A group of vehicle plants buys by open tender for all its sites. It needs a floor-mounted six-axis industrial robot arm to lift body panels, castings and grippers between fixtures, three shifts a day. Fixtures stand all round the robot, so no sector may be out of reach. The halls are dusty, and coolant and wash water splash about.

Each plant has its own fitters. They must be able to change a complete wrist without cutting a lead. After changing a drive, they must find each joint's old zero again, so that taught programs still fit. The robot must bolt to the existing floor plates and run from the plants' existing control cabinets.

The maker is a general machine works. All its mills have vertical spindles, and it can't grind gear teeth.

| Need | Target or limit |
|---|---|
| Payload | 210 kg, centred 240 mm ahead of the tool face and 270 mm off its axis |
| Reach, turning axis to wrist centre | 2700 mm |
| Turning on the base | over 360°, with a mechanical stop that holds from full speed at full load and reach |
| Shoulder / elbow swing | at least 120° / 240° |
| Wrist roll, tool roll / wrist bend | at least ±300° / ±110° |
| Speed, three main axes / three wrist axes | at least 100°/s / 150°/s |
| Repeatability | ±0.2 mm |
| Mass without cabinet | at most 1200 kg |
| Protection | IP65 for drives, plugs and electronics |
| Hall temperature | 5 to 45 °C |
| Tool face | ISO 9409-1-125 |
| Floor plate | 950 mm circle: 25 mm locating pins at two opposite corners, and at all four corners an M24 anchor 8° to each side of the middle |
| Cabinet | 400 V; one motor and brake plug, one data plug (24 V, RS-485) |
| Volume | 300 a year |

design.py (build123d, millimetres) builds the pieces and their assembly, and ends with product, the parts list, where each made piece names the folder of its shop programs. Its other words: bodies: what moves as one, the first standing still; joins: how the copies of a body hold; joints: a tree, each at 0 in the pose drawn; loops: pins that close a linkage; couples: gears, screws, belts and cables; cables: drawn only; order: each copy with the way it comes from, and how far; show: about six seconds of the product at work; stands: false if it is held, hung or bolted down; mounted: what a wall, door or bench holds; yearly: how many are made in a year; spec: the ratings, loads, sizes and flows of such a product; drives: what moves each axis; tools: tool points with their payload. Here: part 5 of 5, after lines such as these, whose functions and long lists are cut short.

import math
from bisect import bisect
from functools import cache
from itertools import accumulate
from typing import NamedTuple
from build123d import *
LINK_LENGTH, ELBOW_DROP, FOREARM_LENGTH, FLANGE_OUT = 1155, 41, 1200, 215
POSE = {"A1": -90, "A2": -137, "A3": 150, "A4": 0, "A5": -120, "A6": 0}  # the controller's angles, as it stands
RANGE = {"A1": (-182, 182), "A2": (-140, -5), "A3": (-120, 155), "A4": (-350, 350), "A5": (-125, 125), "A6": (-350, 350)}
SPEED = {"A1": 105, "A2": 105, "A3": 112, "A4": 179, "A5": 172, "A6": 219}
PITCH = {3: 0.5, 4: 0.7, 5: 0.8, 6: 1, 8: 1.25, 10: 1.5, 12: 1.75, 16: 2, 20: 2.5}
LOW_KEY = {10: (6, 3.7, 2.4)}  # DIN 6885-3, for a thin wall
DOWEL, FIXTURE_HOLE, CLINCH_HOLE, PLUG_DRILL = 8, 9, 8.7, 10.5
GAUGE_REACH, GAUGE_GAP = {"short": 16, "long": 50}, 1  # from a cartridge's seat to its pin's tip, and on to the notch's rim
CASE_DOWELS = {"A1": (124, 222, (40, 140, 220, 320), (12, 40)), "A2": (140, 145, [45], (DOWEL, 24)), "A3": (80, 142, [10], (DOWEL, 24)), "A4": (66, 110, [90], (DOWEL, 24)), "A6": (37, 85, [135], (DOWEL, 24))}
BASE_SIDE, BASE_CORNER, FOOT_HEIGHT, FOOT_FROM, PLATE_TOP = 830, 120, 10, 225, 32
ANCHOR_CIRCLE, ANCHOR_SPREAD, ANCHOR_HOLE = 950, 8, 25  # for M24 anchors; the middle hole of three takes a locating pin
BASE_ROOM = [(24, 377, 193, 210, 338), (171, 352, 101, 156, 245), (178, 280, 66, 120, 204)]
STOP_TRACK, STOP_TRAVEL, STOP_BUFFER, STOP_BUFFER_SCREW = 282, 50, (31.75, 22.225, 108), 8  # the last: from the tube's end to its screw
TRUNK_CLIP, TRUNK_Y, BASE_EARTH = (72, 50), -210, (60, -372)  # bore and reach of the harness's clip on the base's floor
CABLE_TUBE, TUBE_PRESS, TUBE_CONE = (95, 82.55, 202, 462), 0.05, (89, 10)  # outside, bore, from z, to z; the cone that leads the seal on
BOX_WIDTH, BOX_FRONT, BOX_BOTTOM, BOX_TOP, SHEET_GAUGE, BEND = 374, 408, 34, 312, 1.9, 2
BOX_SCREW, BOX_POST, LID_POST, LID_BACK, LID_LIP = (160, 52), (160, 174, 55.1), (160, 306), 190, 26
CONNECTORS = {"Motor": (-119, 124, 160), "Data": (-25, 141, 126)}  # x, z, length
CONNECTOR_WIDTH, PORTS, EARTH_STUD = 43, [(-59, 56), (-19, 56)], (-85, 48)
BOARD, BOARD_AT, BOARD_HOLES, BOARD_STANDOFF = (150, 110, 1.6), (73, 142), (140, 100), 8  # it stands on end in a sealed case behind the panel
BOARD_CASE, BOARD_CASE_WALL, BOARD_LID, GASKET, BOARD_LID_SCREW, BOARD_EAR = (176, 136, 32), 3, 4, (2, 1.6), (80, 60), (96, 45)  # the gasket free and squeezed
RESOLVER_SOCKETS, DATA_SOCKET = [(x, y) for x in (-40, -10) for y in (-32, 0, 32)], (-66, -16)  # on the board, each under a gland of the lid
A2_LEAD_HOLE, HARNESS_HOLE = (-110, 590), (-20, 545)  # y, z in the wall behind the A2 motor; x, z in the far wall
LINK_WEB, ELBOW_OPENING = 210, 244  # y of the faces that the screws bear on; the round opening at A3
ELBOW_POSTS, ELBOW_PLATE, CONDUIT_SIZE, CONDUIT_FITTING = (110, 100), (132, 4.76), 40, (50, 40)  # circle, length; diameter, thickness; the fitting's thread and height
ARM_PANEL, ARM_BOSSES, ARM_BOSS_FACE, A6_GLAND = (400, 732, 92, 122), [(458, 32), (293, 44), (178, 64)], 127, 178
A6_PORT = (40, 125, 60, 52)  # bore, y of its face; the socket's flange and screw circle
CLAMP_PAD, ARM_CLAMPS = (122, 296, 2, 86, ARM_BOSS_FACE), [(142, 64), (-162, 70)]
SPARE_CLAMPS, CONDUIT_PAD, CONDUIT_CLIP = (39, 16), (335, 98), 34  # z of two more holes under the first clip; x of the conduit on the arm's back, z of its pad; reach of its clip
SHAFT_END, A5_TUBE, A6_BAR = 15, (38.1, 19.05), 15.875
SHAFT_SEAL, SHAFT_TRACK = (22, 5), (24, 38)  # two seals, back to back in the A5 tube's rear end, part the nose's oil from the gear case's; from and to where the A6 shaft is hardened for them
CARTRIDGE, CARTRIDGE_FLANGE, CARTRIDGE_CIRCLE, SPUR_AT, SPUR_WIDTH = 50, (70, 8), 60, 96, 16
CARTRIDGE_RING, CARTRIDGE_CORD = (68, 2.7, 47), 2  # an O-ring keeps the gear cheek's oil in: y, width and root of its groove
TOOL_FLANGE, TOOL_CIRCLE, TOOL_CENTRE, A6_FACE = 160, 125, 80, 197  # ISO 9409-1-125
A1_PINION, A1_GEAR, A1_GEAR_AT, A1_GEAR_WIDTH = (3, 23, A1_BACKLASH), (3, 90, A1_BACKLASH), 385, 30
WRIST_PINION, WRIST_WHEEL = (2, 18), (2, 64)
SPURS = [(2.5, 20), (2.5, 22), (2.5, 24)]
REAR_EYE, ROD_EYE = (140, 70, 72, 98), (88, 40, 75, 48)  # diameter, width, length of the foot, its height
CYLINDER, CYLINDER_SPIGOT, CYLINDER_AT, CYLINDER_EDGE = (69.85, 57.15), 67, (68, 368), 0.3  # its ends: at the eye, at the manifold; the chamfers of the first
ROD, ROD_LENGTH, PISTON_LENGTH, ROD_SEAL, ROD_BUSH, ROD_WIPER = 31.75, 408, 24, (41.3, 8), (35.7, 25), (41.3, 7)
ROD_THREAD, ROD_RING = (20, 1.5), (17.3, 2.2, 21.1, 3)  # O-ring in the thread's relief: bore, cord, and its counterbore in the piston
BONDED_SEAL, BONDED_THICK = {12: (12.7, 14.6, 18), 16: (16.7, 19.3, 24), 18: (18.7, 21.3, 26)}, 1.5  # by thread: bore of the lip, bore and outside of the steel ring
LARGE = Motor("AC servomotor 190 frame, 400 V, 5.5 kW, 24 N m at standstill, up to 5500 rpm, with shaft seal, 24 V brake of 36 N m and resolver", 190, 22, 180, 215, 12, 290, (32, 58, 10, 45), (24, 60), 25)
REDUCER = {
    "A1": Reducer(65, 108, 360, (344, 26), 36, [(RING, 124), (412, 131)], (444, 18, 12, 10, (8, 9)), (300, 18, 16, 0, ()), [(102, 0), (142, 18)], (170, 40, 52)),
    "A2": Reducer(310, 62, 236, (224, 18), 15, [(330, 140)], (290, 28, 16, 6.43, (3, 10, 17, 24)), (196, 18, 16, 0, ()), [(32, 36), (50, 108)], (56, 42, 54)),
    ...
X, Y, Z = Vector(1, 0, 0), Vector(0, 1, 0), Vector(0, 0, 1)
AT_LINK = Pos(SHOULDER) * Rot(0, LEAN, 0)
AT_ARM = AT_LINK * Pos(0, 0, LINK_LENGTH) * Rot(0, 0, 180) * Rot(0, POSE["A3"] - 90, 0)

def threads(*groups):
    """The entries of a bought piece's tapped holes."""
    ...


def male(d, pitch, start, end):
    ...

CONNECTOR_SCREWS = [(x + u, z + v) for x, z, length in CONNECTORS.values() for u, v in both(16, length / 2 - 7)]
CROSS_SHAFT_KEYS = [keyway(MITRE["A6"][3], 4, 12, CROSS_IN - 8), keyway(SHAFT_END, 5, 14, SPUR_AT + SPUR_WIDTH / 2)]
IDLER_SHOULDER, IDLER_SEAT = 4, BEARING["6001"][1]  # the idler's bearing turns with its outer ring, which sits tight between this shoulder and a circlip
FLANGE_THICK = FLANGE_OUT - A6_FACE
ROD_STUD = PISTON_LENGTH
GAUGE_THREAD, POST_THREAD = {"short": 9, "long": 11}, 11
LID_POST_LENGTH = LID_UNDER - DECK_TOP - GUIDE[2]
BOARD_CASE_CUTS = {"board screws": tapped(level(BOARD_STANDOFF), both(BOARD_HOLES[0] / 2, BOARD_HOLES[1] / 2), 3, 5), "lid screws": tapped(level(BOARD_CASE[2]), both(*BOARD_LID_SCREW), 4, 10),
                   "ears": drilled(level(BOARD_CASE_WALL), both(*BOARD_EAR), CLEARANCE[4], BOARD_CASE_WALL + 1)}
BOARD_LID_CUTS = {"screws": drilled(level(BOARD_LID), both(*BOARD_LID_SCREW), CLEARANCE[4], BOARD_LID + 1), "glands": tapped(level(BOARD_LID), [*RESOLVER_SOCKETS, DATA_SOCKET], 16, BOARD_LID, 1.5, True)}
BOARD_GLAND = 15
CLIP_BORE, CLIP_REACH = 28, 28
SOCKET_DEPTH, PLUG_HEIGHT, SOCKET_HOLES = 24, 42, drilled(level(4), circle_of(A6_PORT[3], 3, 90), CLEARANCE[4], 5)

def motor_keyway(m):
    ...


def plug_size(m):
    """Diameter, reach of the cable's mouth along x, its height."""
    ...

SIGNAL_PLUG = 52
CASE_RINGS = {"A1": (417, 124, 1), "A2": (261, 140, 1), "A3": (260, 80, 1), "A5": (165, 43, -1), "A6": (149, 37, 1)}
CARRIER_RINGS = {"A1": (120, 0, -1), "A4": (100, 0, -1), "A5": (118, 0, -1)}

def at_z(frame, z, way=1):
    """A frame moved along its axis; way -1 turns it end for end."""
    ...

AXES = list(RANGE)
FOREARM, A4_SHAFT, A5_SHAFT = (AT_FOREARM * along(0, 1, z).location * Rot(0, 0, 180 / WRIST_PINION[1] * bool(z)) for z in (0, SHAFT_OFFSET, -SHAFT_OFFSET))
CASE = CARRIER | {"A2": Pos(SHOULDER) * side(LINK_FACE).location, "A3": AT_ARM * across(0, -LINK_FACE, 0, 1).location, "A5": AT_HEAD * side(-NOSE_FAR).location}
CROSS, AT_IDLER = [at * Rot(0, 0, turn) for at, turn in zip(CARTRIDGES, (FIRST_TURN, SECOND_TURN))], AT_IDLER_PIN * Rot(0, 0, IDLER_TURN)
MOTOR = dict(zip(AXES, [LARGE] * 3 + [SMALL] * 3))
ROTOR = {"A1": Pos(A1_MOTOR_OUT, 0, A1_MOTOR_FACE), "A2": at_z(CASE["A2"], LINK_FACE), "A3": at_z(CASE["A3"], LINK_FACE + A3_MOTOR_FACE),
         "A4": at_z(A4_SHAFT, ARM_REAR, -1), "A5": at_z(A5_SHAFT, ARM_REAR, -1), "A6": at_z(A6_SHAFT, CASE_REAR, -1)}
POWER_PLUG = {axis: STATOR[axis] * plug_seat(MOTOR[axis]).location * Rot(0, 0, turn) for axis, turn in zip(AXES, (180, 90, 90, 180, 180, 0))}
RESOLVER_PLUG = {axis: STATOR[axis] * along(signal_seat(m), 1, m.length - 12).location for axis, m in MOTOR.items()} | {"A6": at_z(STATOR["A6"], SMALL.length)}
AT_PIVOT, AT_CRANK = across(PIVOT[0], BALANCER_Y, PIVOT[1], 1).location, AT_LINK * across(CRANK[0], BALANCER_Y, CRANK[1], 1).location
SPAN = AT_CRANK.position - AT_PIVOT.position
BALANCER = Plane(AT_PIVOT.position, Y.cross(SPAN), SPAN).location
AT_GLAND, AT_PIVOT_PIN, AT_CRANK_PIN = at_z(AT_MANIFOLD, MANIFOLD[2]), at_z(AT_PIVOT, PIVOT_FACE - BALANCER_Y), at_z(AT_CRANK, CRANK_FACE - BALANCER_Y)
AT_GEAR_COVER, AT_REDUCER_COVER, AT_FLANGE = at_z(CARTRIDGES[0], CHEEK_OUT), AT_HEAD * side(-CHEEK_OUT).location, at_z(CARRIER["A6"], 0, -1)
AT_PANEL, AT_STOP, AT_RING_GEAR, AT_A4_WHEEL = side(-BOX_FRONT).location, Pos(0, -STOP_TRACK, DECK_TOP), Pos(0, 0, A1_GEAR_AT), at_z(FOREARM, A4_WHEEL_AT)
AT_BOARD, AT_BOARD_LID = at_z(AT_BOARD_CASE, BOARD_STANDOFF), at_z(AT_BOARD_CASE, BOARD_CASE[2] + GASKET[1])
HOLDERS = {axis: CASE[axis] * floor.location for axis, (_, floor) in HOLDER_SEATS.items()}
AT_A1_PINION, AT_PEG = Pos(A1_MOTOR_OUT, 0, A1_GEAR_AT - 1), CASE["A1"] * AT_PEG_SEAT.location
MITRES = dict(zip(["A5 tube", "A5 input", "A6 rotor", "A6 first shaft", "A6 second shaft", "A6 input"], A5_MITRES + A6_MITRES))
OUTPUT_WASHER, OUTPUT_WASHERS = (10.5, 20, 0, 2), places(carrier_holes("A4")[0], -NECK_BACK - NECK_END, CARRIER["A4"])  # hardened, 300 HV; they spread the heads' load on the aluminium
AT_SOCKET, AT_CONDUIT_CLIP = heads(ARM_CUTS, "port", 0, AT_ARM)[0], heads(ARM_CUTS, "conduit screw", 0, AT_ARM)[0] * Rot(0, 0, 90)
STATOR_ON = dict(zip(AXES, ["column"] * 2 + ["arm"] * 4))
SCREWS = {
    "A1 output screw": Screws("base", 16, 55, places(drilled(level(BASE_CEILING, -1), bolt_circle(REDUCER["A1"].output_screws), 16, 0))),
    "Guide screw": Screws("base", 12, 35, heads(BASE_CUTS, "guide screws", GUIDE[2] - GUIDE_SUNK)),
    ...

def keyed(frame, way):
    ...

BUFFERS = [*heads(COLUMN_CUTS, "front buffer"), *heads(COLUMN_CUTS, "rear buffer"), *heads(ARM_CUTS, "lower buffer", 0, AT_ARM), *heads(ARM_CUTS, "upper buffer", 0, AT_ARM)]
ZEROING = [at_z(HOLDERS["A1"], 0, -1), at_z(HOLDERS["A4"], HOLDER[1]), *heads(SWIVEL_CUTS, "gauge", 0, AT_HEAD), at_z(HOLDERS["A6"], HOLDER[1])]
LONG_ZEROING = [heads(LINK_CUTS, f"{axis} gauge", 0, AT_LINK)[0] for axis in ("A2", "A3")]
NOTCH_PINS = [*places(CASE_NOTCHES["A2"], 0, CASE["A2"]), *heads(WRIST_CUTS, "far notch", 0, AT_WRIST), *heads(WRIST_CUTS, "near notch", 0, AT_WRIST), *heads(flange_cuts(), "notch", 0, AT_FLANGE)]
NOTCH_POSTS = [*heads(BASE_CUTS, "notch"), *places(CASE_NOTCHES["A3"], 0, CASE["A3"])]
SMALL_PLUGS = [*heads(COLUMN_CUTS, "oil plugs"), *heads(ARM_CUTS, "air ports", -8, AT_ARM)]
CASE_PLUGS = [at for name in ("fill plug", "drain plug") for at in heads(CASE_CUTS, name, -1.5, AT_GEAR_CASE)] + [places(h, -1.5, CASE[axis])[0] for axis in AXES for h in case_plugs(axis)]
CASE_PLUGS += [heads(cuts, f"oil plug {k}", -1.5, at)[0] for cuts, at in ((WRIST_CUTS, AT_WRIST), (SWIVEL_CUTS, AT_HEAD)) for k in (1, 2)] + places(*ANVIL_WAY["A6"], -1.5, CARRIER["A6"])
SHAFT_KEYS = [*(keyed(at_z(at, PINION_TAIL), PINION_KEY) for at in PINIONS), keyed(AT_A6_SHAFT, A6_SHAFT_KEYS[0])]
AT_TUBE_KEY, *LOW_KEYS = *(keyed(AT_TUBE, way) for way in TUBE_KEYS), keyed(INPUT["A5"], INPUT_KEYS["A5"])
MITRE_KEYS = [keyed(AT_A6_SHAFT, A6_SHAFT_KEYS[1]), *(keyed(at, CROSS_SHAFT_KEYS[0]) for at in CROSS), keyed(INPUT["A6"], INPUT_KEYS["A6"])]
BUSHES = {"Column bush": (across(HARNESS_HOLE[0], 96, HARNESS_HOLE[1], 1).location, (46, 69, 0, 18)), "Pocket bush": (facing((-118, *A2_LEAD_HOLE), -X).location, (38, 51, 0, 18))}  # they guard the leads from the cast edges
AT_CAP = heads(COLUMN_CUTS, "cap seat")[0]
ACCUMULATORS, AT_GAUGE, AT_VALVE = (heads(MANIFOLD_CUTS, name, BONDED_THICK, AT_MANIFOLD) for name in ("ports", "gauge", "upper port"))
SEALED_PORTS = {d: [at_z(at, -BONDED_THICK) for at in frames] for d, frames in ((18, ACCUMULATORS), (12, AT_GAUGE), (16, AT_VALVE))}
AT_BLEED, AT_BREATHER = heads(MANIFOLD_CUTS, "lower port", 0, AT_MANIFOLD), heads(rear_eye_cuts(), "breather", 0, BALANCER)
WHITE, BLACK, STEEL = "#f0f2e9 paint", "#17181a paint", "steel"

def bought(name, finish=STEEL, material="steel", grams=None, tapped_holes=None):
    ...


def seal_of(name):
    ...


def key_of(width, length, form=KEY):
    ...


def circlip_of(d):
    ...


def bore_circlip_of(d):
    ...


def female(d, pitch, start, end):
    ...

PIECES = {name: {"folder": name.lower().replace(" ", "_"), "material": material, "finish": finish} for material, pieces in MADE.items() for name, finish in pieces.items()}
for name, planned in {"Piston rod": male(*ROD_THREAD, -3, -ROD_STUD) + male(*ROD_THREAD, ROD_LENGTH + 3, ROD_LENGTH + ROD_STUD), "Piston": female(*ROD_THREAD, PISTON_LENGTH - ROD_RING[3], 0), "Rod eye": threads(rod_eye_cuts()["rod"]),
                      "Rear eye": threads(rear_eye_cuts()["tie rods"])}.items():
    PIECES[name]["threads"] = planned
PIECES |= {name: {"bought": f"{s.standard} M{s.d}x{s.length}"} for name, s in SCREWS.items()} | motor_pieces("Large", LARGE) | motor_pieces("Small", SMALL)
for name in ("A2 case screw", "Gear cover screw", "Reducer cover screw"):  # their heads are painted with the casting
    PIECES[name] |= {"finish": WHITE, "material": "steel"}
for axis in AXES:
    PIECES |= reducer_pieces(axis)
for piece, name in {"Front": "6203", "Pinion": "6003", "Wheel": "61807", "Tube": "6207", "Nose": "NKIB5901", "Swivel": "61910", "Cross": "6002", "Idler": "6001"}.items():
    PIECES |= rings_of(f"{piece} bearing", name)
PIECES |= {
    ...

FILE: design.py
    "Shaft key": key_of(5, 20), "Tube key": key_of(10, 22), "Low key": key_of(10, 20, LOW_KEY), "Mitre key": key_of(4, 12), "Gear key": key_of(5, 14),
    "A4 O-ring": seal_of("O-ring 203 x 2, nbr"), "Output washer": {"bought": "ISO7089 M10"}, "Nose shim": bought("shim ring 12 x 16 x 1, hardened"),
    "Pinion circlip": circlip_of(17), "Wheel circlip": circlip_of(35), "Gear circlip": circlip_of(15), "Idler circlip": circlip_of(12), "Idler bore circlip": bore_circlip_of(IDLER_SEAT),
    "Wheel spacer": bought("spacer ring 35 x 39 x 1, ground"), "Crank spacer": bought("spacer ring 40 x 46 x 16, ground"),
    "Pinion washer": bought("shaft end washer 13 x 42 x 8, hardened", "blackened steel"), "Pivot washer": bought("large or penny washer ISO7093 M16, 50 x 3, zinc steel", "zinc steel"),
    "Tube seal": seal_of("rotary shaft seal 95 x 120 x 12, type AS with dust lip, nbr"), "A3 input seal": bought("rotary shaft seal 48 x 62 x 8, type A, fkm", "black rubber", "rubber FKM"),
    "Pinion seal": bought("rotary shaft seal 17 x 30 x 7, type A, fkm", "black rubber", "rubber FKM"), "Swivel seal": seal_of("rotary shaft seal 50 x 72 x 7, type A, nbr"),
    "A6 shaft seal": bought("rotary shaft seal {} x {} x {}, type A, fkm".format(SHAFT_END, *SHAFT_SEAL), "black rubber", "rubber FKM"),
    "Rod seal": bought("hydraulic rod seal 31.75 x 41.3 x 8, polyurethane u-cup, 400 bar", "black rubber", "rubber"),
    "Piston seal": bought("hydraulic piston seal 57.15 x 48.35 x 5, polyurethane, 400 bar", "black rubber", "rubber"),
    "Rod wiper": bought("metal-cased rod wiper 31.75 x 41.3 x 7, polyurethane", "black rubber", "rubber"),
    "Breather": bought("sintered bronze breather filter M8x1", "bronze", "bronze", tapped_holes=male(8, 1, 0, -7)),
    **{f"M{d} bonded seal {part}": bought(f"bonded seal M{d}, {bore} x {outside} x {BONDED_THICK}, nitrile, 400 bar", *look)
       for d, (bore, _, outside) in BONDED_SEAL.items() for part, look in (("ring", ("zinc steel", "steel")), ("lip", ("black rubber", "rubber NBR")))},
    "Rod O-ring": {"bought": "ORING {}x{}".format(*ROD_RING)}, "Cartridge O-ring": {"bought": f"ORING {CARTRIDGE_RING[2]}x{CARTRIDGE_CORD}"},
    **{name: bought(f"split rubber cable bush {outside} x {bore} x {width}", "black rubber", "rubber") for name, (_, (bore, outside, _, width)) in BUSHES.items()},
    "Rod bush": bought("wrapped composite bush 31.75 x 35.7 x 25", "bronze"),
    "Accumulator": bought("diaphragm accumulator 0.75 l, 350 bar, nitrogen, M18x1.5", BLACK, grams=2900, tapped_holes=male(18, 1.5, 0, -14)),
    "Pressure gauge": bought("back entry pressure gauge 63, 400 bar, M12x1.5", "stainless steel", grams=210, tapped_holes=male(12, 1.5, 0, -12)),
    "Fill valve": bought("hydraulic test and filling coupling M16x1.5, 400 bar, with cap", "zinc steel", tapped_holes=male(16, 1.5, 0, -12)),
    "Burst disc": bought("screw-in burst disc M16x1.5 with bonded seal, opens at 350 bar", "zinc steel", tapped_holes=male(16, 1.5, 0, -12)),
    "Cover plug": bought("collar screw plug M18x1.5 with bonded seal", WHITE, tapped_holes=male(18, 1.5, 0, -12)),
    "Oil plug": bought("taper screw plug DIN906 M12x1.5, steel", "zinc steel", tapped_holes=male(12, 1.5, 0, -10)),
    "Small plug": bought("taper screw plug DIN906 M8x1, steel", "zinc steel", tapped_holes=male(8, 1, 0, -8)),
    **{name: bought(f"gauge cartridge M8x1, pin {GAUGE_REACH[kind]} below its seat, with protective cap, for mastering an axis", "blackened steel", tapped_holes=male(8, 1, 0, -GAUGE_THREAD[kind]))
       for name, kind in (("Zeroing cartridge", "short"), ("Long zeroing cartridge", "long"))},
    "Buffer": bought("polyurethane stop buffer 40 x 30 with M8 stud", "black rubber", "rubber", 60, male(8, 1.25, 0, -14)),
    "Dowel": {"bought": f"ISO2338 {DOWEL}x24"}, "Clinch nut": {"bought": "CLINCH M6"}, "Board stud": {"bought": "STUD M4x10"}, "Board nut": {"bought": "ISO4032 M4"},
    "Hardened dowel": bought("hardened dowel pin {} m6 x {}, steel, ISO 8734".format(*CASE_DOWELS["A1"][3])),
    "Connector nut": {"bought": "ISO4032 M4"}, "Earth nut": {"bought": "ISO4032 M8"}, "Tie rod nut": {"bought": "ISO4032 M10"},
    **{name: bought(f"hexagon standoff M{d} x {length:.0f}, male and female, steel", "zinc steel", tapped_holes=male(d, PITCH[d], 0, -POST_THREAD) + female(d, PITCH[d], length, length - 14))
       for name, d, length in (("Lid post", 6, LID_POST_LENGTH), ("Box post", 6, BOX_POST[2]), ("Elbow post", 8, ELBOW_POSTS[1]))},
    "Board case": bought("die-cast aluminium enclosure 176 x 136 x 32 with ears and board bosses, IP66", "#8a8f92 paint", "aluminium", tapped_holes=threads(*BOARD_CASE_CUTS.values())),
    "Board lid": bought("enclosure lid 176 x 136 x 4, tapped for seven glands", "#8a8f92 paint", "aluminium", tapped_holes=threads(*BOARD_LID_CUTS.values())),
    "Board gasket": seal_of("enclosure lid gasket 176 x 136 x 2, nbr"), "Board gland": bought("low EMC gland M16x1.5 for a screened lead of 7, 15 high, IP68", "nickel", "brass", 15, male(16, 1.5, 0, -6)),
    "Port plug": bought("ribbed blanking plug 25, polyethylene", "white plastic", "LDPE"), "Pivot cap": bought("ribbed bore plug 56, polyethylene", "#2a2e2c plastic", "LDPE"),
    "Lead clip": bought("P-clip 28 mm, band 18 wide, rubber-lined steel, M6", "zinc steel"), "Trunk clip": bought("P-clip 72 mm, band 18 wide, rubber-lined steel, M6", "zinc steel"),
    "Conduit clip": bought("P-clip 40 mm, band 18 wide, rubber-lined steel, M6", "zinc steel"),
    "Conduit bush": bought("swivel fitting M50x1.5 for conduit 40, polyamide", "#1d1f22 plastic", "PA6", tapped_holes=male(50, 1.5, 0, -13)),
    "Conduit nut": bought("lock nut M50x1.5 for conduit fitting, polyamide", "#1d1f22 plastic", "PA6", tapped_holes=female(50, 1.5, 0, 7)),
    "A6 socket": bought("round bulkhead socket with split, sealed flange, IP67, 4 poles 630 V 20 A, 2 brake and 8 screened signal poles", "nickel", "brass", 160, male(32, 1.5, 17, 5)),
    "A6 plug": bought("round cable plug for two leads, IP67, 4 poles 630 V 20 A, 2 brake and 8 screened signal poles", "nickel", "brass", 120, female(32, 1.5, 6, 17)),
}


def every(*names):
    """All copies of screws, and the only copy of other pieces."""
    return [f"{name}-{k + 1}" for name in names for k in range(len(SCREWS[name].places) if name in SCREWS else 1)]


def nth(name, *numbers):
    return [f"{name}-{k}" for k in numbers]


def both_rings(piece, k=1):
    return [f"{piece} bearing inner-{k}", f"{piece} bearing outer-{k}"]


def port_seal(d, k=1):
    return [f"M{d} bonded seal ring-{k}", f"M{d} bonded seal lip-{k}"]


def of_motor(axis, *parts):
    k = AXES.index(axis)
    return [f"{'Small' if k > 2 else 'Large'} motor {part}-{k % 3 + 1}" for part in parts]


def stator_of(axis):
    return of_motor(axis, "stator", "front bearing", "brake", "rear bearing", "resolver", "power plug", "signal plug")


def case_of(axis):
    return [*every(f"{axis} reducer case", f"{axis} output seal"), *nth(f"{axis} main bearing", 1, 2)]

def rotor_of(axis):
    k = AXES.index(axis) - 2
    if axis in ("A4", "A5"):
        return [*of_motor(axis, "rotor", "key"), *every(f"{axis} pinion"), *(f"{name}-{k}" for name in ("Motor hub", "Pinion hub", "Connecting shaft", "Shaft key", "Pinion circlip", "Front bearing inner", "Pinion bearing inner"))]
    return of_motor(axis, "rotor", "key") + {"A1": every("A1 pinion", "Pinion washer"), "A6": [*every("A6 shaft", "Nose bearing inner", "Nose shim", "A6 mitre gear", "Mitre key"), "Motor coupling-1", "Shaft key-3"]}.get(axis, every(f"{axis} reducer input"))


def cross_of(k, gear):
    return [f"{gear}-1", *(f"{name}-{k}" for name in ("Cross shaft", "Gear key", "Gear circlip")), f"A6 mitre gear-{k + 1}", f"Mitre key-{k + 1}", *nth("Cross bearing inner", 2 * k - 1, 2 * k)]


BODIES = {
    "base": every("Base", "A1 reducer carrier", "A1 carrier O-ring"), "slider": every("Stop slider"),
    "column": [*every("Column", "A1 O-ring", "A2 O-ring", "Tube seal", "Stop peg", "Pivot cap", "Pivot pin", "Pivot washer", "Eye bearing inner", "Column bush", "Pocket bush"), *case_of("A1"), *case_of("A2"), *stator_of("A1"), *stator_of("A2"),
               *nth("Buffer", 1, 2), *every("Zeroing cartridge", "Short holder", "Notch pin"), *nth("Small plug", 1, 2), *nth("Oil plug", 3, 4, 5), *nth("Large motor O-ring", 1, 2), *nth("Hardened dowel", 1, 2, 3, 4), "Dowel-15"],
    "A1 input": every("A1 reducer input", "A1 ring gear"),
    "link": [*every("Link arm", "A2 reducer carrier", "A3 reducer carrier", "Crank pin", "Crank spacer", "Conduit plate", "Conduit bush", "Conduit nut"), "Eye bearing inner-2", *nth("Dowel", 2, 3),
             *nth("Long zeroing cartridge", 1, 2), *nth("Elbow post", 1, 2, 3)],
    "arm": [*every("Arm", "A3 O-ring", "A4 O-ring", "A3 input seal", "A6 socket", "A6 plug", "Conduit clip", "Wrist gear case"), *case_of("A3"), *case_of("A4"), *(part for axis in AXES[2:] for part in stator_of(axis)), *nth("Dowel", 4, 16, 17),
            *nth("Front bearing outer", 1, 2), *nth("Pinion bearing outer", 1, 2), *nth("Lead clip", 1, 2), *nth("Oil plug", 1, 2, 6, 7), *nth("Buffer", 3, 4), "Zeroing cartridge-2", "Long holder-1", "Notch post-2", *nth("Small plug", 3, 4),
            *nth("Pinion seal", 1, 2), "Large motor O-ring-3", *nth("Small motor O-ring", 1, 2, 3)],
    "A4 input": every("A4 reducer input", "A4 wheel", "Wheel bearing outer"),
    "wrist": [*every("Wrist body", "A4 reducer carrier", "A5 reducer carrier", "Spacer sleeve", "Tube bearing outer", "Swivel bearing outer", "Swivel seal", "A4 carrier O-ring", "A5 carrier O-ring"),
              *nth("Dowel", *range(5, 13)), *nth("Output washer", *range(1, 13)), *nth("Oil plug", 8, 9), *nth("Notch pin", 2, 3)],
    "A5 tube": every("A5 tube", "A5 wheel", "Wheel spacer", "Wheel circlip", "Wheel bearing inner", "Tube bearing inner", "Nose bearing outer", "A5 mitre gear", "Tube key", "Low key") + nth("A6 shaft seal", 1, 2),
    "A5 input": ["A5 reducer input-1", "A5 mitre gear-2", "Low key-2"],
    "head": [*every("Swivel housing", "Swivel bearing inner", "Idler pin", "Idler bearing inner", "Idler circlip", "Gear cover", "Reducer cover", "A5 O-ring", "A6 O-ring"), *case_of("A5"), *case_of("A6"),
             *nth("Zeroing cartridge", 3, 4), "Short holder-2", *nth("Bearing cartridge", 1, 2), *nth("Cartridge O-ring", 1, 2), *nth("Cover plug", 1, 2), *nth("Cross bearing outer", 1, 2, 3, 4), *nth("Oil plug", 10, 11), "Dowel-18"],
    "A6 first shaft": cross_of(1, "A6 driving gear"), "A6 idler": every("A6 idler", "Idler bearing outer", "Idler bore circlip"), "A6 second shaft": cross_of(2, "A6 driven gear"),
    "A6 input": ["A6 reducer input-1", "A6 mitre gear-4", "Mitre key-4"], "flange": [*every("Tool flange", "A6 reducer carrier"), *nth("Dowel", 13, 14), "Notch pin-4", "Oil plug-12"],
    "balancer": [*every("Rear eye", "Eye bearing outer", "Balancer barrel", "Barrel O-ring", "Manifold", "Rod seal", "Rod gland", "Rod bush", "Pressure gauge", "Fill valve", "Burst disc", "Rod wiper", "Breather"),
                 *nth("Accumulator", 1, 2), *nth("Tie rod nut", 1, 2, 3, 4), *(part for d, frames in SEALED_PORTS.items() for k in range(len(frames)) for part in port_seal(d, k + 1))],
    "balancer rod": [*every("Piston rod", "Piston", "Piston seal", "Rod O-ring", "Rod eye"), "Eye bearing outer-2"],
    **{f"{axis} rotor": rotor_of(axis) for axis in AXES},
}
for name, s in SCREWS.items():
    BODIES[s.body] += every(name)

PRESSED = {
    "A2 reducer case-1": ["Notch pin-1"], "A3 reducer case-1": ["Notch post-2"],
    "Base-1": every("Cable tube", "Dowel", "Notch post"), "Connection box-1": [*nth("Board stud", 1, 2, 3, 4), *nth("Port plug", 1, 2)], "Box lid-1": nth("Clinch nut", 1, 2, 3),
    "Column-1": every("Tube seal", "Pivot cap", "Column bush", "Pocket bush") + [*nth("Hardened dowel", 1, 2, 3, 4), "Dowel-15"], "Link arm-1": nth("Dowel", 2, 3), "Arm-1": ["A3 input seal-1", "Dowel-16"],
    "Wrist gear case-1": [*nth("Dowel", 4, 17), *nth("Pinion seal", 1, 2), *nth("Front bearing outer", 1, 2), *nth("Pinion bearing outer", 1, 2)],
    **{f"A{k + 3} pinion-1": [f"Front bearing inner-{k}", f"Pinion bearing inner-{k}"] for k in (1, 2)}, "Tool flange-1": [*nth("Dowel", 13, 14), "Notch pin-4"],
    "Wrist body-1": [*every("Tube bearing outer", "Swivel bearing outer", "Swivel seal"), *nth("Dowel", *range(5, 13)), *nth("Notch pin", 2, 3)],
    "A5 tube-1": every("Tube bearing inner", "Nose bearing outer", "A5 mitre gear", "A5 wheel") + nth("A6 shaft seal", 1, 2), "A6 shaft-1": every("Nose bearing inner", "A6 mitre gear"), "A5 reducer input-1": ["A5 mitre gear-2"], "A6 reducer input-1": ["A6 mitre gear-4"],
    **{f"Bearing cartridge-{k}": nth("Cross bearing outer", 2 * k - 1, 2 * k) for k in (1, 2)},
    **{f"Cross shaft-{k}": [f"A6 mitre gear-{k + 1}", *nth("Cross bearing inner", 2 * k - 1, 2 * k), f"A6 {gear} gear-1"] for k, gear in ((1, "driving"), (2, "driven"))},
    "Swivel housing-1": [*every("Idler pin"), "Dowel-18"], "Idler pin-1": every("Idler bearing inner"),
    "A6 idler-1": every("Idler bearing outer"), "Rear eye-1": ["Eye bearing outer-1"], "Rod eye-1": ["Eye bearing outer-2"], "Rod gland-1": every("Rod bush", "Rod wiper"),
}


def xyz(vector):
    return [round(c, 5) + 0.0 for c in vector]


def axis_of(frame, way=1):
    return xyz(frame.z_axis.direction * way)


def hinge(name, on, frame, moves=None, way=1):
    span = {"range": [end - POSE[name] for end in RANGE[name]]} if name in RANGE else {}
    return {"name": name, "type": "hinge", "on": on, "moves": moves or name, "at": xyz(frame.position), "axis": axis_of(frame, way), **span}


ROD_IN, ROD_OUT = CYLINDER_AT[0] + ROD_STUD, CYLINDER_AT[1] - 0.01
ROD_NOW = SPAN.length - ROD_EYE[2] - ROD_LENGTH
JOINTS = [
    hinge("A1", "base", CASE["A1"], "column", -1), hinge("A2", "column", CASE["A2"], "link"), hinge("A3", "link", CASE["A3"], "arm"),
    hinge("A4", "arm", CASE["A4"], "wrist"), hinge("A5", "wrist", CASE["A5"], "head", -1), hinge("A6", "head", CASE["A6"], "flange"),
    *(hinge(f"{axis} rotor", (STATOR_ON | {"A6": "wrist"})[axis], ROTOR[axis]) for axis in AXES),
    hinge("A1 input", "column", AT_RING_GEAR), hinge("A4 input", "arm", CASE["A4"]), hinge("A5 tube", "wrist", CASE["A4"]), hinge("A5 input", "head", CASE["A5"]),
    hinge("A6 first shaft", "head", at_z(CROSS[0], SPUR_AT)), hinge("A6 idler", "head", at_z(AT_IDLER, SPUR_AT)), hinge("A6 second shaft", "head", at_z(CROSS[1], SPUR_AT)), hinge("A6 input", "head", CASE["A6"]),
    hinge("balancer", "column", AT_PIVOT),
    {"name": "balancer rod", "type": "slide", "on": "balancer", "moves": "balancer rod", "at": xyz(AT_GLAND.position), "axis": axis_of(BALANCER), "range": [round(ROD_IN - ROD_NOW, 1), round(ROD_OUT - ROD_NOW, 1)]},
    {"name": "A1 stop", "type": "slide", "on": "base", "moves": "slider", "at": xyz(AT_STOP.position), "axis": [1, 0, 0], "range": [-STOP_TRAVEL, STOP_TRAVEL]},
]
A1_STAGE, WRIST_STAGE, SPUR_STAGE = A1_GEAR[1] / A1_PINION[1], WRIST_WHEEL[1] / WRIST_PINION[1], SPURS[2][1] / SPURS[0][1]


def geared(follows, drive, ratio, follower, driver):
    return {"follows": follows, "drive": drive, "ratio": ratio, "between": [follower, driver]}


def reduced(follows, axis, way=1):
    return geared(follows, axis, way * REDUCER[axis].ratio, f"{axis} reducer input-1", f"{axis} reducer carrier-1") | {"unit": True}


# The wrist is coupled: the A5 motor also turns with A4, and the A6 motor with A4 and A5, so that their gears stay in mesh.
COUPLES = [
    reduced("A1 input", "A1"), geared("A1 rotor", "A1 input", -A1_STAGE, "A1 pinion-1", "A1 ring gear-1"), reduced("A2 rotor", "A2"), reduced("A3 rotor", "A3", -1),
    reduced("A4 input", "A4"), geared("A4 rotor", "A4 input", -WRIST_STAGE, "A4 pinion-1", "A4 wheel-1"),
    reduced("A5 input", "A5"), geared("A5 tube", "A5 input", 1 / REDUCER["A5"].ratio - 1, "A5 mitre gear-1", "A5 mitre gear-2"), geared("A5 rotor", "A5 tube", -WRIST_STAGE, "A5 pinion-1", "A5 wheel-1"),
    reduced("A6 input", "A6"), geared("A6 second shaft", "A6 input", 1, "A6 mitre gear-3", "A6 mitre gear-4"), geared("A6 idler", "A6 second shaft", -SPURS[2][1] / SPURS[1][1], "A6 idler-1", "A6 driven gear-1"),
    geared("A6 first shaft", "A6 idler", -SPURS[1][1] / SPURS[0][1], "A6 driving gear-1", "A6 idler-1"), geared("A6 rotor", "A6 first shaft", -1, "A6 mitre gear-1", "A6 mitre gear-2"),
]
# N m at the joint, rated and peak: the lesser of the motor's through the gearing, at 85 percent, and the reducer's own.
# With 210 kg and its counterbalancer A2 needs 3600 at most while the arm points forward, and up to 5600 only with the arm thrown back level over the top.
TORQUE = dict(zip(AXES, [(5200, 13000), (6300, 15800), (5100, 11000), (1400, 3200), (1400, 3200), (800, 1900)]))
DRIVES = [{"joint": axis, "by": of_motor(axis, "stator", "rotor"), "rated": TORQUE[axis][0], "peak": TORQUE[axis][1], "speed": SPEED[axis], "brake": True, **({"with": "A4"} if k > 3 else {})} for k, axis in enumerate(AXES)]


def put(copies, frame=None, travel=0, way=1):
    """A step of the order: the copies come in along the frame's axis."""
    return {"put": [copies] if isinstance(copies, str) else copies} | ({"from": axis_of(frame, way), "travel": travel} if travel else {})


def each(name, frames, travel, *numbers):
    return [put(f"{name}-{k}", frames[k - 1], travel) for k in numbers or range(1, len(frames) + 1)]


def drive_in(*names, more=30):
    return [put(every(name), SCREWS[name].places[0], SCREWS[name].length + more) for name in names]


def around(copy, *moves):
    """A step with several straight moves, from its place outward."""
    return {"put": [copy], "path": [xyz(move) for move in moves]}


def outward(frame, axis):
    """The way from an axis to a place."""
    offset, way = frame.position - axis.position, axis.z_axis.direction
    return (offset - way * offset.dot(way)).normalized()


def sprung(copy):
    return {"put": [copy], "in_place": "opened"}


def group(name, *steps):
    return {"group": name, "steps": list(steps)}


def motor_group(axis, *steps):
    return group(f"{axis} motor", put(stator_of(axis) + of_motor(axis, "rotor")), *drive_in(f"{axis} motor lid screw", *[f"{axis} motor cap screw"] * (MOTOR[axis] == LARGE)),
                 put(of_motor(axis, "key"), keyed(ROTOR[axis], motor_keyway(MOTOR[axis])), 30), *steps)


def reducer_group(axis, *steps):
    rings = [put(f"{axis} {name}-1", CASE[axis], 140, table[axis][2]) for name, table in (("O-ring", CASE_RINGS), ("carrier O-ring", CARRIER_RINGS)) if axis in table]
    return group(f"{axis} reducer", put(case_of(axis) + every(f"{axis} reducer carrier", f"{axis} reducer input")), *rings, *steps)


def fit_motor(axis, travel):
    return [put(of_motor(axis, "O-ring"), ROTOR[axis], 60), put(f"@{axis} motor", ROTOR[axis], travel), *drive_in(f"{axis} motor screw")]


def rear_motor(axis, k):
    return [group(f"{axis} shaft", put(f"Connecting shaft-{k}"), put(f"Motor hub-{k}", FOREARM, 30, -1), put(f"Pinion hub-{k}", FOREARM, 30)),
            motor_group(axis, put(f"@{axis} shaft", FOREARM, 60), *drive_in(f"{axis} set screw")), *fit_motor(axis, 1000)]


def pinion_steps(axis, k):
    """A tube in the empty shaft way backs the front bearing's inner ring while the pinion is pressed in. The seal follows from the rear, over a sleeve that covers the keyway and the circlip's groove."""
    return [put(both_rings("Front", k), FOREARM, 90), put(f"{axis} pinion-1", FOREARM, 180), put(f"Pinion seal-{k}", FOREARM, 100, -1), put(both_rings("Pinion", k), FOREARM, 70, -1), sprung(f"Pinion circlip-{k}"),
            *each("Shaft key", SHAFT_KEYS, 50, k)]


def fit_holder(axis, copy, k):
    return [put(copy, HOLDERS[axis], 20), *drive_in(f"{axis} holder screw"), *each("Zeroing cartridge", ZEROING, 30, k)]


def cartridge_groups(k):
    """The outer bearing goes onto the shaft first; the inner one is pressed in by a sleeve that bears on both its rings."""
    return [group(f"cross shaft {k}", put(f"Cross shaft-{k}"), put(both_rings("Cross", 2 * k), CROSS[0], 80, -1)),
            group(f"cartridge {k}", put(f"Bearing cartridge-{k}"), sprung(f"Cartridge O-ring-{k}"), put(f"@cross shaft {k}", CROSS[0], 90), put(both_rings("Cross", 2 * k - 1), CROSS[0], 30, -1),
                  *each("Mitre key", MITRE_KEYS, 30, k + 1), put(f"A6 mitre gear-{k + 1}", CROSS[0], 30, -1), *drive_in(f"{list(MITRES)[k + 2]} mitre screw"),
                  put(f"Gear key-{k}", keyed(CROSS[k - 1], CROSS_SHAFT_KEYS[1]), 40))]


UP, FAR = Pos(), AT_PIVOT
ORDER = [
    put("Base-1"), group("cable tube", put("Cable tube-1"), sprung("Tube O-ring-1")), put("@cable tube", UP, 60), put(["Dowel-1", "Notch post-1"], UP, 40),
    put(["Stop slider-1", *nth("Stop buffer", 1, 2)], UP, 70), *drive_in("Stop buffer screw"), put("Stop guide-1", UP, 120), *drive_in("Guide screw"),
    around("Trunk clip-1", Z * 32, Y * -260), *drive_in("Trunk clip screw", "Base earth screw"),
    reducer_group("A1", put("A1 ring gear-1", UP, 30), *drive_in("Ring gear screw"), put("Stop peg-1", AT_PEG, 50), *drive_in("Peg screw"), *fit_holder("A1", "Short holder-1", 1), *each("Oil plug", CASE_PLUGS, 20, 3)),
    group("column", put("Column-1"), put("Tube seal-1", UP, 110, -1), put(nth("Small plug", 1, 2), UP, 40), put("Pivot cap-1", AT_CAP, 30), *(put(f"{name}-1", BUSHES[name][0], 50) for name in ("Column bush", "Pocket bush")),
          *each("Buffer", BUFFERS, 20, 1, 2), put(nth("Hardened dowel", 1, 2, 3, 4), UP, 40, -1), put("Dowel-15", FAR, 160), put("@A1 reducer", UP, 120, -1), *drive_in("A1 case screw"), put("Pivot pin-1", FAR, 80), *drive_in("Pivot pin screw")),
    put("@column", UP, 300), *drive_in("A1 output screw"),
    motor_group("A1", put("A1 pinion-1", UP, 70, -1), put("Pinion washer-1", UP, 20, -1), *drive_in("Pinion screw")), *fit_motor("A1", 560),
    reducer_group("A2", *each("Oil plug", CASE_PLUGS, 20, 4, 5), *each("Notch pin", NOTCH_PINS, 20, 1)), put("@A2 reducer", FAR, 240), *drive_in("A2 case screw"), motor_group("A2"), *fit_motor("A2", 340),
    group("link arm", put("Link arm-1"), put(nth("Dowel", 2, 3), FAR, 70, -1)), put("@link arm", FAR, 200), *drive_in("A2 output screw"),
    reducer_group("A3", *each("Oil plug", CASE_PLUGS, 20, 6, 7)),
    group("arm", put("Arm-1"), put("A3 input seal-1", FAR, 140), *each("Buffer", BUFFERS, 20, 3, 4), put("Dowel-16", FAR, 100), put("@A3 reducer", FAR, 260), *drive_in("A3 case screw"), *each("Small plug", SMALL_PLUGS, 20, 3, 4),
          *each("Notch post", NOTCH_POSTS, 20, 2), put(nth("Lead clip", 1, 2), FAR, 20, -1), put("Conduit clip-1", AT_CONDUIT_CLIP, 20), *drive_in("Clip screw", "Conduit clip screw")),
    put("@arm", FAR, 200, -1), *drive_in("A3 output screw"), *each("Long zeroing cartridge", LONG_ZEROING, 60), motor_group("A3"), *fit_motor("A3", 160),
    group("conduit plate", put("Conduit plate-1"), put("Conduit bush-1", FAR, 20), put("Conduit nut-1", FAR, 20, -1)), put(nth("Elbow post", 1, 2, 3), FAR, 130), put("@conduit plate", FAR, 30), *drive_in("Conduit plate screw"),
    group("A6 shaft", put("A6 shaft-1"), put(both_rings("Nose"), FOREARM, 40), put("Nose shim-1", FOREARM, 30), *each("Mitre key", MITRE_KEYS, 20, 1), put("A6 mitre gear-1", FOREARM, 30), *drive_in("A6 rotor mitre screw")),
    group("A5 tube", put("A5 tube-1"), put(both_rings("Tube"), FOREARM, 60), *each("Low key", LOW_KEYS, 40, 1), put("A5 mitre gear-1", FOREARM, 40), *drive_in("A5 tube mitre screw"), put("@A6 shaft", FOREARM, 400)),
    reducer_group("A4"),
    group("gear case", put("Wrist gear case-1"), *pinion_steps("A4", 1), *pinion_steps("A5", 2), put("Dowel-4", FOREARM, 30, -1), put("Dowel-17", FOREARM, 30), *each("Oil plug", CASE_PLUGS, 20, 1, 2), put("A4 O-ring-1", FOREARM, 20)),
    motor_group("A6", put("Motor coupling-1", FOREARM, 60), *drive_in("A6 set screw")),
    group("wrist", put("Wrist body-1"), put(both_rings("Swivel"), FAR, 60, -1), put("Swivel seal-1", FAR, 60, -1), put(nth("Dowel", 9, 10, 11, 12), FOREARM, 30, -1), *each("Oil plug", CASE_PLUGS, 30, 8, 9),
          *each("Notch pin", NOTCH_PINS, 20, 2, 3), put("@A5 tube", FOREARM, 260, -1), put("Spacer sleeve-1", FOREARM, 340, -1), put("@A4 reducer", FOREARM, 170, -1),
          *(around(f"Output washer-{k + 1}", at.z_axis.direction * 2, outward(at, FOREARM) * 60) for k, at in enumerate(OUTPUT_WASHERS)),
          *(around(copy, at.z_axis.direction * 52, outward(at, FOREARM) * 90) for copy, at in zip(every("A4 output screw"), SCREWS["A4 output screw"].places)),
          put("A4 wheel-1", FOREARM, 90, -1), put(both_rings("Wheel"), FOREARM, 80, -1), put("Wheel spacer-1", FOREARM, 70, -1), put("Tube key-1", AT_TUBE_KEY, 120), *drive_in("A4 wheel screw"),
          put("A5 wheel-1", FOREARM, 60, -1),  # drawn on by the tube's thread
          sprung("Wheel circlip-1"), put("A6 shaft seal-1", FOREARM, 50, -1), put("A6 shaft seal-2", FOREARM, 50, -1), *each("Shaft key", SHAFT_KEYS, 120, 3), put("@gear case", FOREARM, 100, -1), *drive_in("Unit screw"), *fit_motor("A6", 150)),
    put("@wrist", FOREARM, 360), *drive_in("A4 case screw"), *fit_holder("A4", "Long holder-1", 2), put("A6 socket-1", AT_SOCKET, 40), *drive_in("Socket screw"), put("A6 plug-1", AT_SOCKET, 20),
    *rear_motor("A4", 1), *rear_motor("A5", 2),
    put("Swivel housing-1", AT_FLANGE, 260), put(nth("Dowel", 5, 6, 7, 8), FAR, 120), *each("Oil plug", CASE_PLUGS, 30, 10, 11), *each("Zeroing cartridge", ZEROING, 30, 3),
    reducer_group("A5", around("Low key-2", LOW_KEYS[1].z_axis.direction * 3.9, Y * -40), put("A5 mitre gear-2", FAR, 50, -1), *drive_in("A5 input mitre screw")),
    put("@A5 reducer", FAR, 120), *drive_in("A5 output screw", "A5 case screw"),
    *cartridge_groups(1), *cartridge_groups(2), put("@cartridge 1", FAR, 120, -1), put("@cartridge 2", FAR, 120, -1), *drive_in("Cartridge screw"), put("Idler pin-1", FAR, 70, -1),
    group("idler", put("A6 idler-1"), put(both_rings("Idler"), FAR, 30, -1), sprung("Idler bore circlip-1")), put("@idler", FAR, 40, -1), sprung("Idler circlip-1"),
    put(every("A6 driving gear", "A6 driven gear"), FAR, 40, -1), sprung("Gear circlip-1"), sprung("Gear circlip-2"),  # both gears are drawn on by their shafts' threads
    put("Gear cover-1", FAR, 30, -1), put("Reducer cover-1", FAR, 30), *drive_in("Gear cover screw", "Reducer cover screw"), put("Cover plug-1", FAR, 30, -1), put("Cover plug-2", FAR, 30),
    reducer_group("A6", *each("Mitre key", MITRE_KEYS, 100, 4), put("A6 mitre gear-4", AT_FLANGE, 30, -1), *drive_in("A6 input mitre screw"), *each("Oil plug", CASE_PLUGS, 20, 12)),
    put("Dowel-18", AT_FLANGE, 30), put("@A6 reducer", AT_FLANGE, 70), *drive_in("A6 case screw"), put("Tool flange-1", AT_FLANGE, 30), put(nth("Dowel", 13, 14), AT_FLANGE, 40), *drive_in("Flange screw"),
    *each("Notch pin", NOTCH_PINS, 20, 4), *fit_holder("A6", "Short holder-2", 4),
    group("piston", put("Piston rod-1"), sprung("Rod O-ring-1"), put("Piston-1", BALANCER, 40, -1), sprung("Piston seal-1")), group("gland", put("Rod gland-1"), put("Rod bush-1", BALANCER, 40), put("Rod wiper-1", BALANCER, 20)),
    group("barrel", put("Balancer barrel-1"), sprung("Barrel O-ring-1")), group("rod eye", put("Rod eye-1"), put(both_rings("Eye", 2), FAR, 50), put("Crank spacer-1", FAR, 30, -1)),
    group("rear eye", put("Rear eye-1"), put(both_rings("Eye", 1), FAR, 70), put(every("Tie rod"), BALANCER, 40), *each("Breather", AT_BREATHER, 20)),
    group("balancer", put("Manifold-1"), put("Rod seal-1", BALANCER, 30), put("@piston", BALANCER, 260, -1), put("@gland", BALANCER, 200), put("@barrel", BALANCER, 280, -1), put("@rear eye", BALANCER, 380, -1),
          put(nth("Tie rod nut", 1, 2, 3, 4), BALANCER, 170), put("@rod eye", BALANCER, 40), *(put(port_seal(d, k + 1), at, 20) for d, frames in SEALED_PORTS.items() for k, at in enumerate(frames)),
          *(around(f"Accumulator-{k + 1}", at.z_axis.direction * 18, outward(at, BALANCER) * 150) for k, at in enumerate(ACCUMULATORS)),
          *each("Pressure gauge", AT_GAUGE, 40), *each("Fill valve", AT_VALVE, 60), *each("Burst disc", AT_BLEED, 60)),
    put("@balancer", FAR, 200) | {"turn": {"at": xyz(AT_PIVOT.position), "axis": [0, -1, 0], "angle": 14}}, put("Pivot washer-1", FAR, 60), *drive_in("Pivot screw"),
    put("Crank pin-1", FAR, 160), *drive_in("Crank pin screw"),
    group("board lid", put("Board lid-1"), put(nth("Board gland", *range(1, 8)), FAR, 20)),
    group("board case", put("Board case-1"), put("Resolver board-1", FAR, 40), *drive_in("Board screw"), put("Board gasket-1", FAR, 20), put("@board lid", FAR, 20), *drive_in("Board lid screw")),
    group("box", put("Connection box-1"), put(nth("Board stud", 1, 2, 3, 4), AT_PANEL, 20), put([*every("Motor connector", "Data connector"), *nth("Port plug", 1, 2)], AT_PANEL, 40), *drive_in("Connector screw", "Earth screw"),
          put([*nth("Connector nut", *range(1, len(CONNECTOR_SCREWS) + 1)), "Earth nut-1"], FAR, 160), put("@board case", FAR, 160), put(nth("Board nut", 1, 2, 3, 4), FAR, 160)),
    group("lid", put("Box lid-1"), put(nth("Clinch nut", 1, 2, 3), FAR, 240)),
    put(nth("Lid post", 1, 2), UP, 30), put(nth("Box post", 1, 2), AT_PANEL, 30), put("@box", AT_PANEL, 200), *drive_in("Box screw"), around("@lid", Z * (LID_LIP + 2), Y * -260), *drive_in("Lid screw", "Lip screw"),
]

FRAME = {"base": Pos(), "column": Pos(), "link": AT_LINK, "arm": AT_ARM}


def station(body, point, way):
    """A cable's point and heading, given in its link's frame."""
    return body, (FRAME[body] * Pos(point)).position, ((FRAME[body] * Pos(way)).position - FRAME[body].position).normalized()


def beside(stations, u, v):
    """The way of a cable that lies at u, v in a bundle."""
    across_it, out = X, []
    for body, point, way in stations:
        across_it = (across_it - way * across_it.dot(way)).normalized()
        out.append((body, point + across_it * u + way.cross(across_it) * v, way))
    return out


def cable(d, finish, *stations):
    return {"d": d, "finish": finish, "through": [[body, [round(c, 1) for c in point], xyz(way)] for body, point, way in stations]}


def on_board(x, y, way=1):
    """A lead's plug on the board, and the mouth of its gland."""
    return [("base", at.position, Y * way) for at in (AT_BOARD * Pos(x, y, BOARD[2] + 9), AT_BOARD_LID * Pos(x, y, BOARD_LID + BOARD_GLAND + 2))][::way]


def on(body, *stations):
    return [station(body, point, way) for point, way in stations]


RISER = on("base", ((0, TRUNK_Y, BASE_ROOM[0][0] + 2 + TRUNK_CLIP[0] / 2), Y), ((0, 0, CABLE_TUBE[2] - 4), Z)) + on("column", ((0, 0, CABLE_TUBE[3]), Z))
FITTING_END = LINK_WEB + ELBOW_POSTS[1] + ELBOW_PLATE[1] + CONDUIT_FITTING[1]
CONDUIT = on("link", ((0, FITTING_END - 30, LINK_LENGTH), Y)) + on("arm", ((0, -FITTING_END, 0), -Y), ((110, -478, 54), (0.9, 0, 0.44)), ((190, -478, 93), (0.9, 0, 0.44)), ((302, -355, 147), (0.1, 1, 0)),
                                                                   ((CONDUIT_PAD[0], -12, CONDUIT_PAD[1] + 2 + CONDUIT_SIZE / 2), Y), ((CONDUIT_PAD[0], 12, CONDUIT_PAD[1] + 2 + CONDUIT_SIZE / 2), Y), ((255, 143, 112), (-0.95, 0.3, -0.1)))
HARNESS = [*RISER, *on("column", ((HARNESS_HOLE[0], 95, HARNESS_HOLE[1]), Y), ((-62, 215, 495), (-0.5, 0.35, -0.8))),
           *on("link", ((90, 275, -110), (-0.6, 0, 0.8)), ((0, 275, 170), Z), ((20, 255, 690), Z), ((0, 247, LINK_LENGTH - 58), Z), ((0, 305, LINK_LENGTH), Y)), *CONDUIT[1:]]
OVER_MOTOR = on("arm", ((ARM_CLAMPS[0][0], 143, ARM_CLAMPS[0][1] + CLIP_REACH), -X), ((-45, 144, 132), -X), ((ARM_CLAMPS[1][0] + CLIP_REACH, 143, ARM_CLAMPS[1][1]), -Z))
TO_SOCKET = on("arm", ((205, 178, 72), (-0.45, 0.45, -0.75)), ((182, 212, 5), (-0.15, 0, -1)), ((A6_GLAND, A6_PORT[1] + PLUG_HEIGHT, -ELBOW_DROP), -Y))
FROM_SOCKET = on("arm", ((A6_GLAND, A6_PORT[1] - SOCKET_DEPTH, -ELBOW_DROP), -Y), ((250, 52, -ELBOW_DROP), X))
UNDER_MOTOR = on("arm", ((195, 168, 50), (-0.6, 0.3, -0.8)), ((118, 200, -88), (-0.5, 0.1, -0.9)), ((-10, 238, -192), (-1, 0.3, 0)))
TO_A1 = on("column", ((35, -75, 590), (0.6, -0.6, 0.4)), ((165, -125, 606), (1, 0, -0.25)))
TO_A2 = on("column", ((-30, -65, 565), (-0.4, -0.7, 0.6)), ((-135, *A2_LEAD_HOLE), -X))
# Each lead: where it lies in the harness, then its own way to the motor
POWER_LEADS = {"A1": ((20, -18), TO_A1 + on("column", ((280, -108, 540), (0.7, 0.4, -0.6)), ((290, -42, 516), (-0.1, 1, 0.1)))),
               "A2": ((-22, -18), beside(TO_A2, 0, 8) + on("column", ((-196, -160, 545), (-0.5, -0.8, -0.35)))),
               "A3": ((-9, -4), UNDER_MOTOR),
               "A4": ((4, -10.5), beside(OVER_MOTOR[::-1], -6, 0)[::-1] + on("arm", ((-146, 138, -12), (-0.3, 0, -1)), ((-192, 124, -40), (-1, -0.2, 0.3)), ((-230, 98, 14), (-0.5, -0.4, 0.8)))),
               "A5": ((11, -1), beside(OVER_MOTOR[::-1], 6, 0)[::-1] + on("arm", ((-130, 138, -85), (-0.1, -0.1, -1)), ((-195, 116, -136), (-1, -0.4, 0)))),
               "A6": ((-7, 9.5), beside(TO_SOCKET, -3.6, 0))}
SIGNAL_LEADS = {"A1": ((24, -4), [(body, point - Z * 14, way) for body, point, way in TO_A1] + on("column", ((300, -85, 570), (0.6, 0.6, 0.5)), ((322, -22, 700), (0, 0.3, 1)))),
                "A2": ((-21, 8), beside(TO_A2, 0, -8) + on("column", ((-178, -170, 560), (-0.2, -1, 0)), ((-198, -262, 625), (0, -0.4, 1)))),
                "A3": ((1.5, 1.5), [(body, point - Y * 12, way) for body, point, way in UNDER_MOTOR] + on("arm", ((-128, 300, -135), (-0.5, 0.4, 0.8)), ((-152, 340, -40), (0, 0.2, 1)))),
                "A4": ((3, 12), beside(OVER_MOTOR[::-1], 0, 9)[::-1] + on("arm", ((-190, 138, 2), (-1, -0.2, -0.2)), ((-300, 102, 4), -X), ((-385, 120, 22), (-1, 0.1, 0.4)))),
                "A5": ((10, 9), beside(OVER_MOTOR[::-1], 0, -9)[::-1] + on("arm", ((-140, 150, -95), (-0.2, 0, -1)), ((-230, 112, -158), (-1, -0.3, -0.1)), ((-385, 120, -142), (-1, 0.1, 0.4)))),
                "A6": ((-5, -14.5), beside(TO_SOCKET, 5.6, 0))}
ORANGE, DARK = "#c8431f rubber", "#1d1f22 rubber"

def leads(k, axis):
    m, body, trunk = MOTOR[axis], STATOR_ON[axis], RISER if k < 2 else HARNESS
    mouth, socket = POWER_PLUG[axis] * Pos(plug_size(m)[1], 0, plug_size(m)[2]), at_z(RESOLVER_PLUG[axis], SIGNAL_PLUG)
    pole = station("base", (CONNECTORS["Motor"][0] + (8 if k > 2 else -8), 28 - BOX_FRONT, CONNECTORS["Motor"][1] - 42 + 18 * (k % 3)), Y)
    power = [pole, *beside(trunk, *POWER_LEADS[axis][0]), *POWER_LEADS[axis][1]]
    signal = [*on_board(*RESOLVER_SOCKETS[k]), *beside(trunk, *SIGNAL_LEADS[axis][0]), *SIGNAL_LEADS[axis][1]]
    runs = [(power, signal), (beside(FROM_SOCKET, -3.6, 0), beside(FROM_SOCKET, 5.6, 0))][:1 + (axis == "A6")]
    runs[-1][0].append((body, mouth.position, -mouth.x_axis.direction))
    runs[-1][1].append((body, socket.position, -socket.z_axis.direction))
    return [lead for power, signal in runs for lead in (cable(14 if m == LARGE else 11, ORANGE if axis in ("A1", "A6") else DARK, *power), cable(7, DARK, *signal))]


# Electrics. The controller, with its drivers, contactors and stop button, stands in a cabinet of its own; its cables end at the two connectors.
# Motor connector: six drivers, 3 x 400 V, 20 A (50 at peak) for A1 to A3 and 9 A (20 at peak) for A4 to A6; brakes 24 V, 1.2 A and 0.7 A each; earth, to the box, on to the base, and in each lead.
#   Each motor and its brake: one screened lead, 4 x 4 + 2 x 1 mm2 (A1 to A3) or 4 x 1.5 + 2 x 1 mm2 (A4 to A6), from this connector to its power plug.
# Data connector: 24 V, 0.25 A and RS-485, to J1 of the resolver board, which makes 12 V (exciter, 0.12 A) and 3.3 V (controller, multiplexers, amplifiers, memory, 0.05 A).
#   Each resolver and its winding's temperature sensor: one screened lead, 4 pairs of 0.25 mm2, from J2 to J7 of the board to its signal plug.
#   Both A6 leads are parted at the plug and socket on the arm's side.
CABLES = [
    *(lead for k, axis in enumerate(AXES) for lead in leads(k, axis)), cable(CONDUIT_SIZE, DARK, *CONDUIT),
    cable(7, DARK, *on("base", ((CONNECTORS["Data"][0], 28 - BOX_FRONT, CONNECTORS["Data"][1] - 20), Y), ((16, -312, 98), (0.87, 0, -0.5))), *on_board(*DATA_SOCKET, -1)),
    cable(5, "#9bb52a rubber", *on("base", ((CONNECTORS["Motor"][0], 28 - BOX_FRONT, 72), (0, 1, -0.3)), ((EARTH_STUD[0], 16 - BOX_FRONT, EARTH_STUD[1]), -Y))),
    cable(5, "#9bb52a rubber", *on("base", ((EARTH_STUD[0], 16 - BOX_FRONT, EARTH_STUD[1]), (1, 0.5, 0)), ((*BASE_EARTH, PLATE_TOP + 8), (1, 0, -0.2)))),
]

product = {
    "name": "Six-axis industrial robot, 210 kg, 2700 mm", "yearly": 300, "pieces": PIECES, "bodies": BODIES,
    "joins": [[copy, host, "press"] for host, copies in PRESSED.items() for copy in copies] + [[f"{hub}-{k}", f"Connecting shaft-{k}", "glue"] for hub in ("Motor hub", "Pinion hub") for k in (1, 2)],
    "joints": JOINTS, "couples": COUPLES, "drives": DRIVES,
    "loops": [{"between": ["balancer rod", "link"], "at": xyz(AT_CRANK.position), "axis": [0, 1, 0]}],
    "tools": [{"on": "Tool flange-1", "at": xyz(at_z(AT_FLANGE, FLANGE_THICK).position), "payload_kg": 210}],
    "cables": CABLES, "order": ORDER, "stands": False, "mounted": ["Base-1"],
    "show": [
        {"move": {"A1": 45, "A2": 47, "A3": -60, "A5": 180}, "seconds": 1.6}, {"move": {"A2": 82, "A3": -70, "A5": 185, "A6": 90}, "seconds": 0.9},
        {"move": {"A1": -45, "A2": 40, "A3": -75, "A4": 90, "A5": 160, "A6": -90}, "seconds": 1.4}, {"move": {"A1": -80, "A2": 75, "A3": -65, "A4": 0, "A5": 187, "A6": 0}, "seconds": 1},
        {"move": dict.fromkeys(AXES, 0), "seconds": 1.8}],
    # The box only guards the stop and the sheathed leads; IP 65 is kept by the gear rooms, motors, connectors and the board's own case.
    "spec": {"grams": 1070000, "volts": 400, "ip": 65, "mates": [["Tool flange-1", f"PCD {TOOL_CIRCLE}"], ["Base-1", f"PCD {ANCHOR_CIRCLE}"]],
             "loads": [{"on": "Tool flange-1", "newtons": 2060, "way": [0, 0, -1], "at": xyz((AT_FLANGE * Pos(270, 0, FLANGE_THICK + 240)).position)}, {"in": "Balancer barrel-1", "bar": 245}]},
}
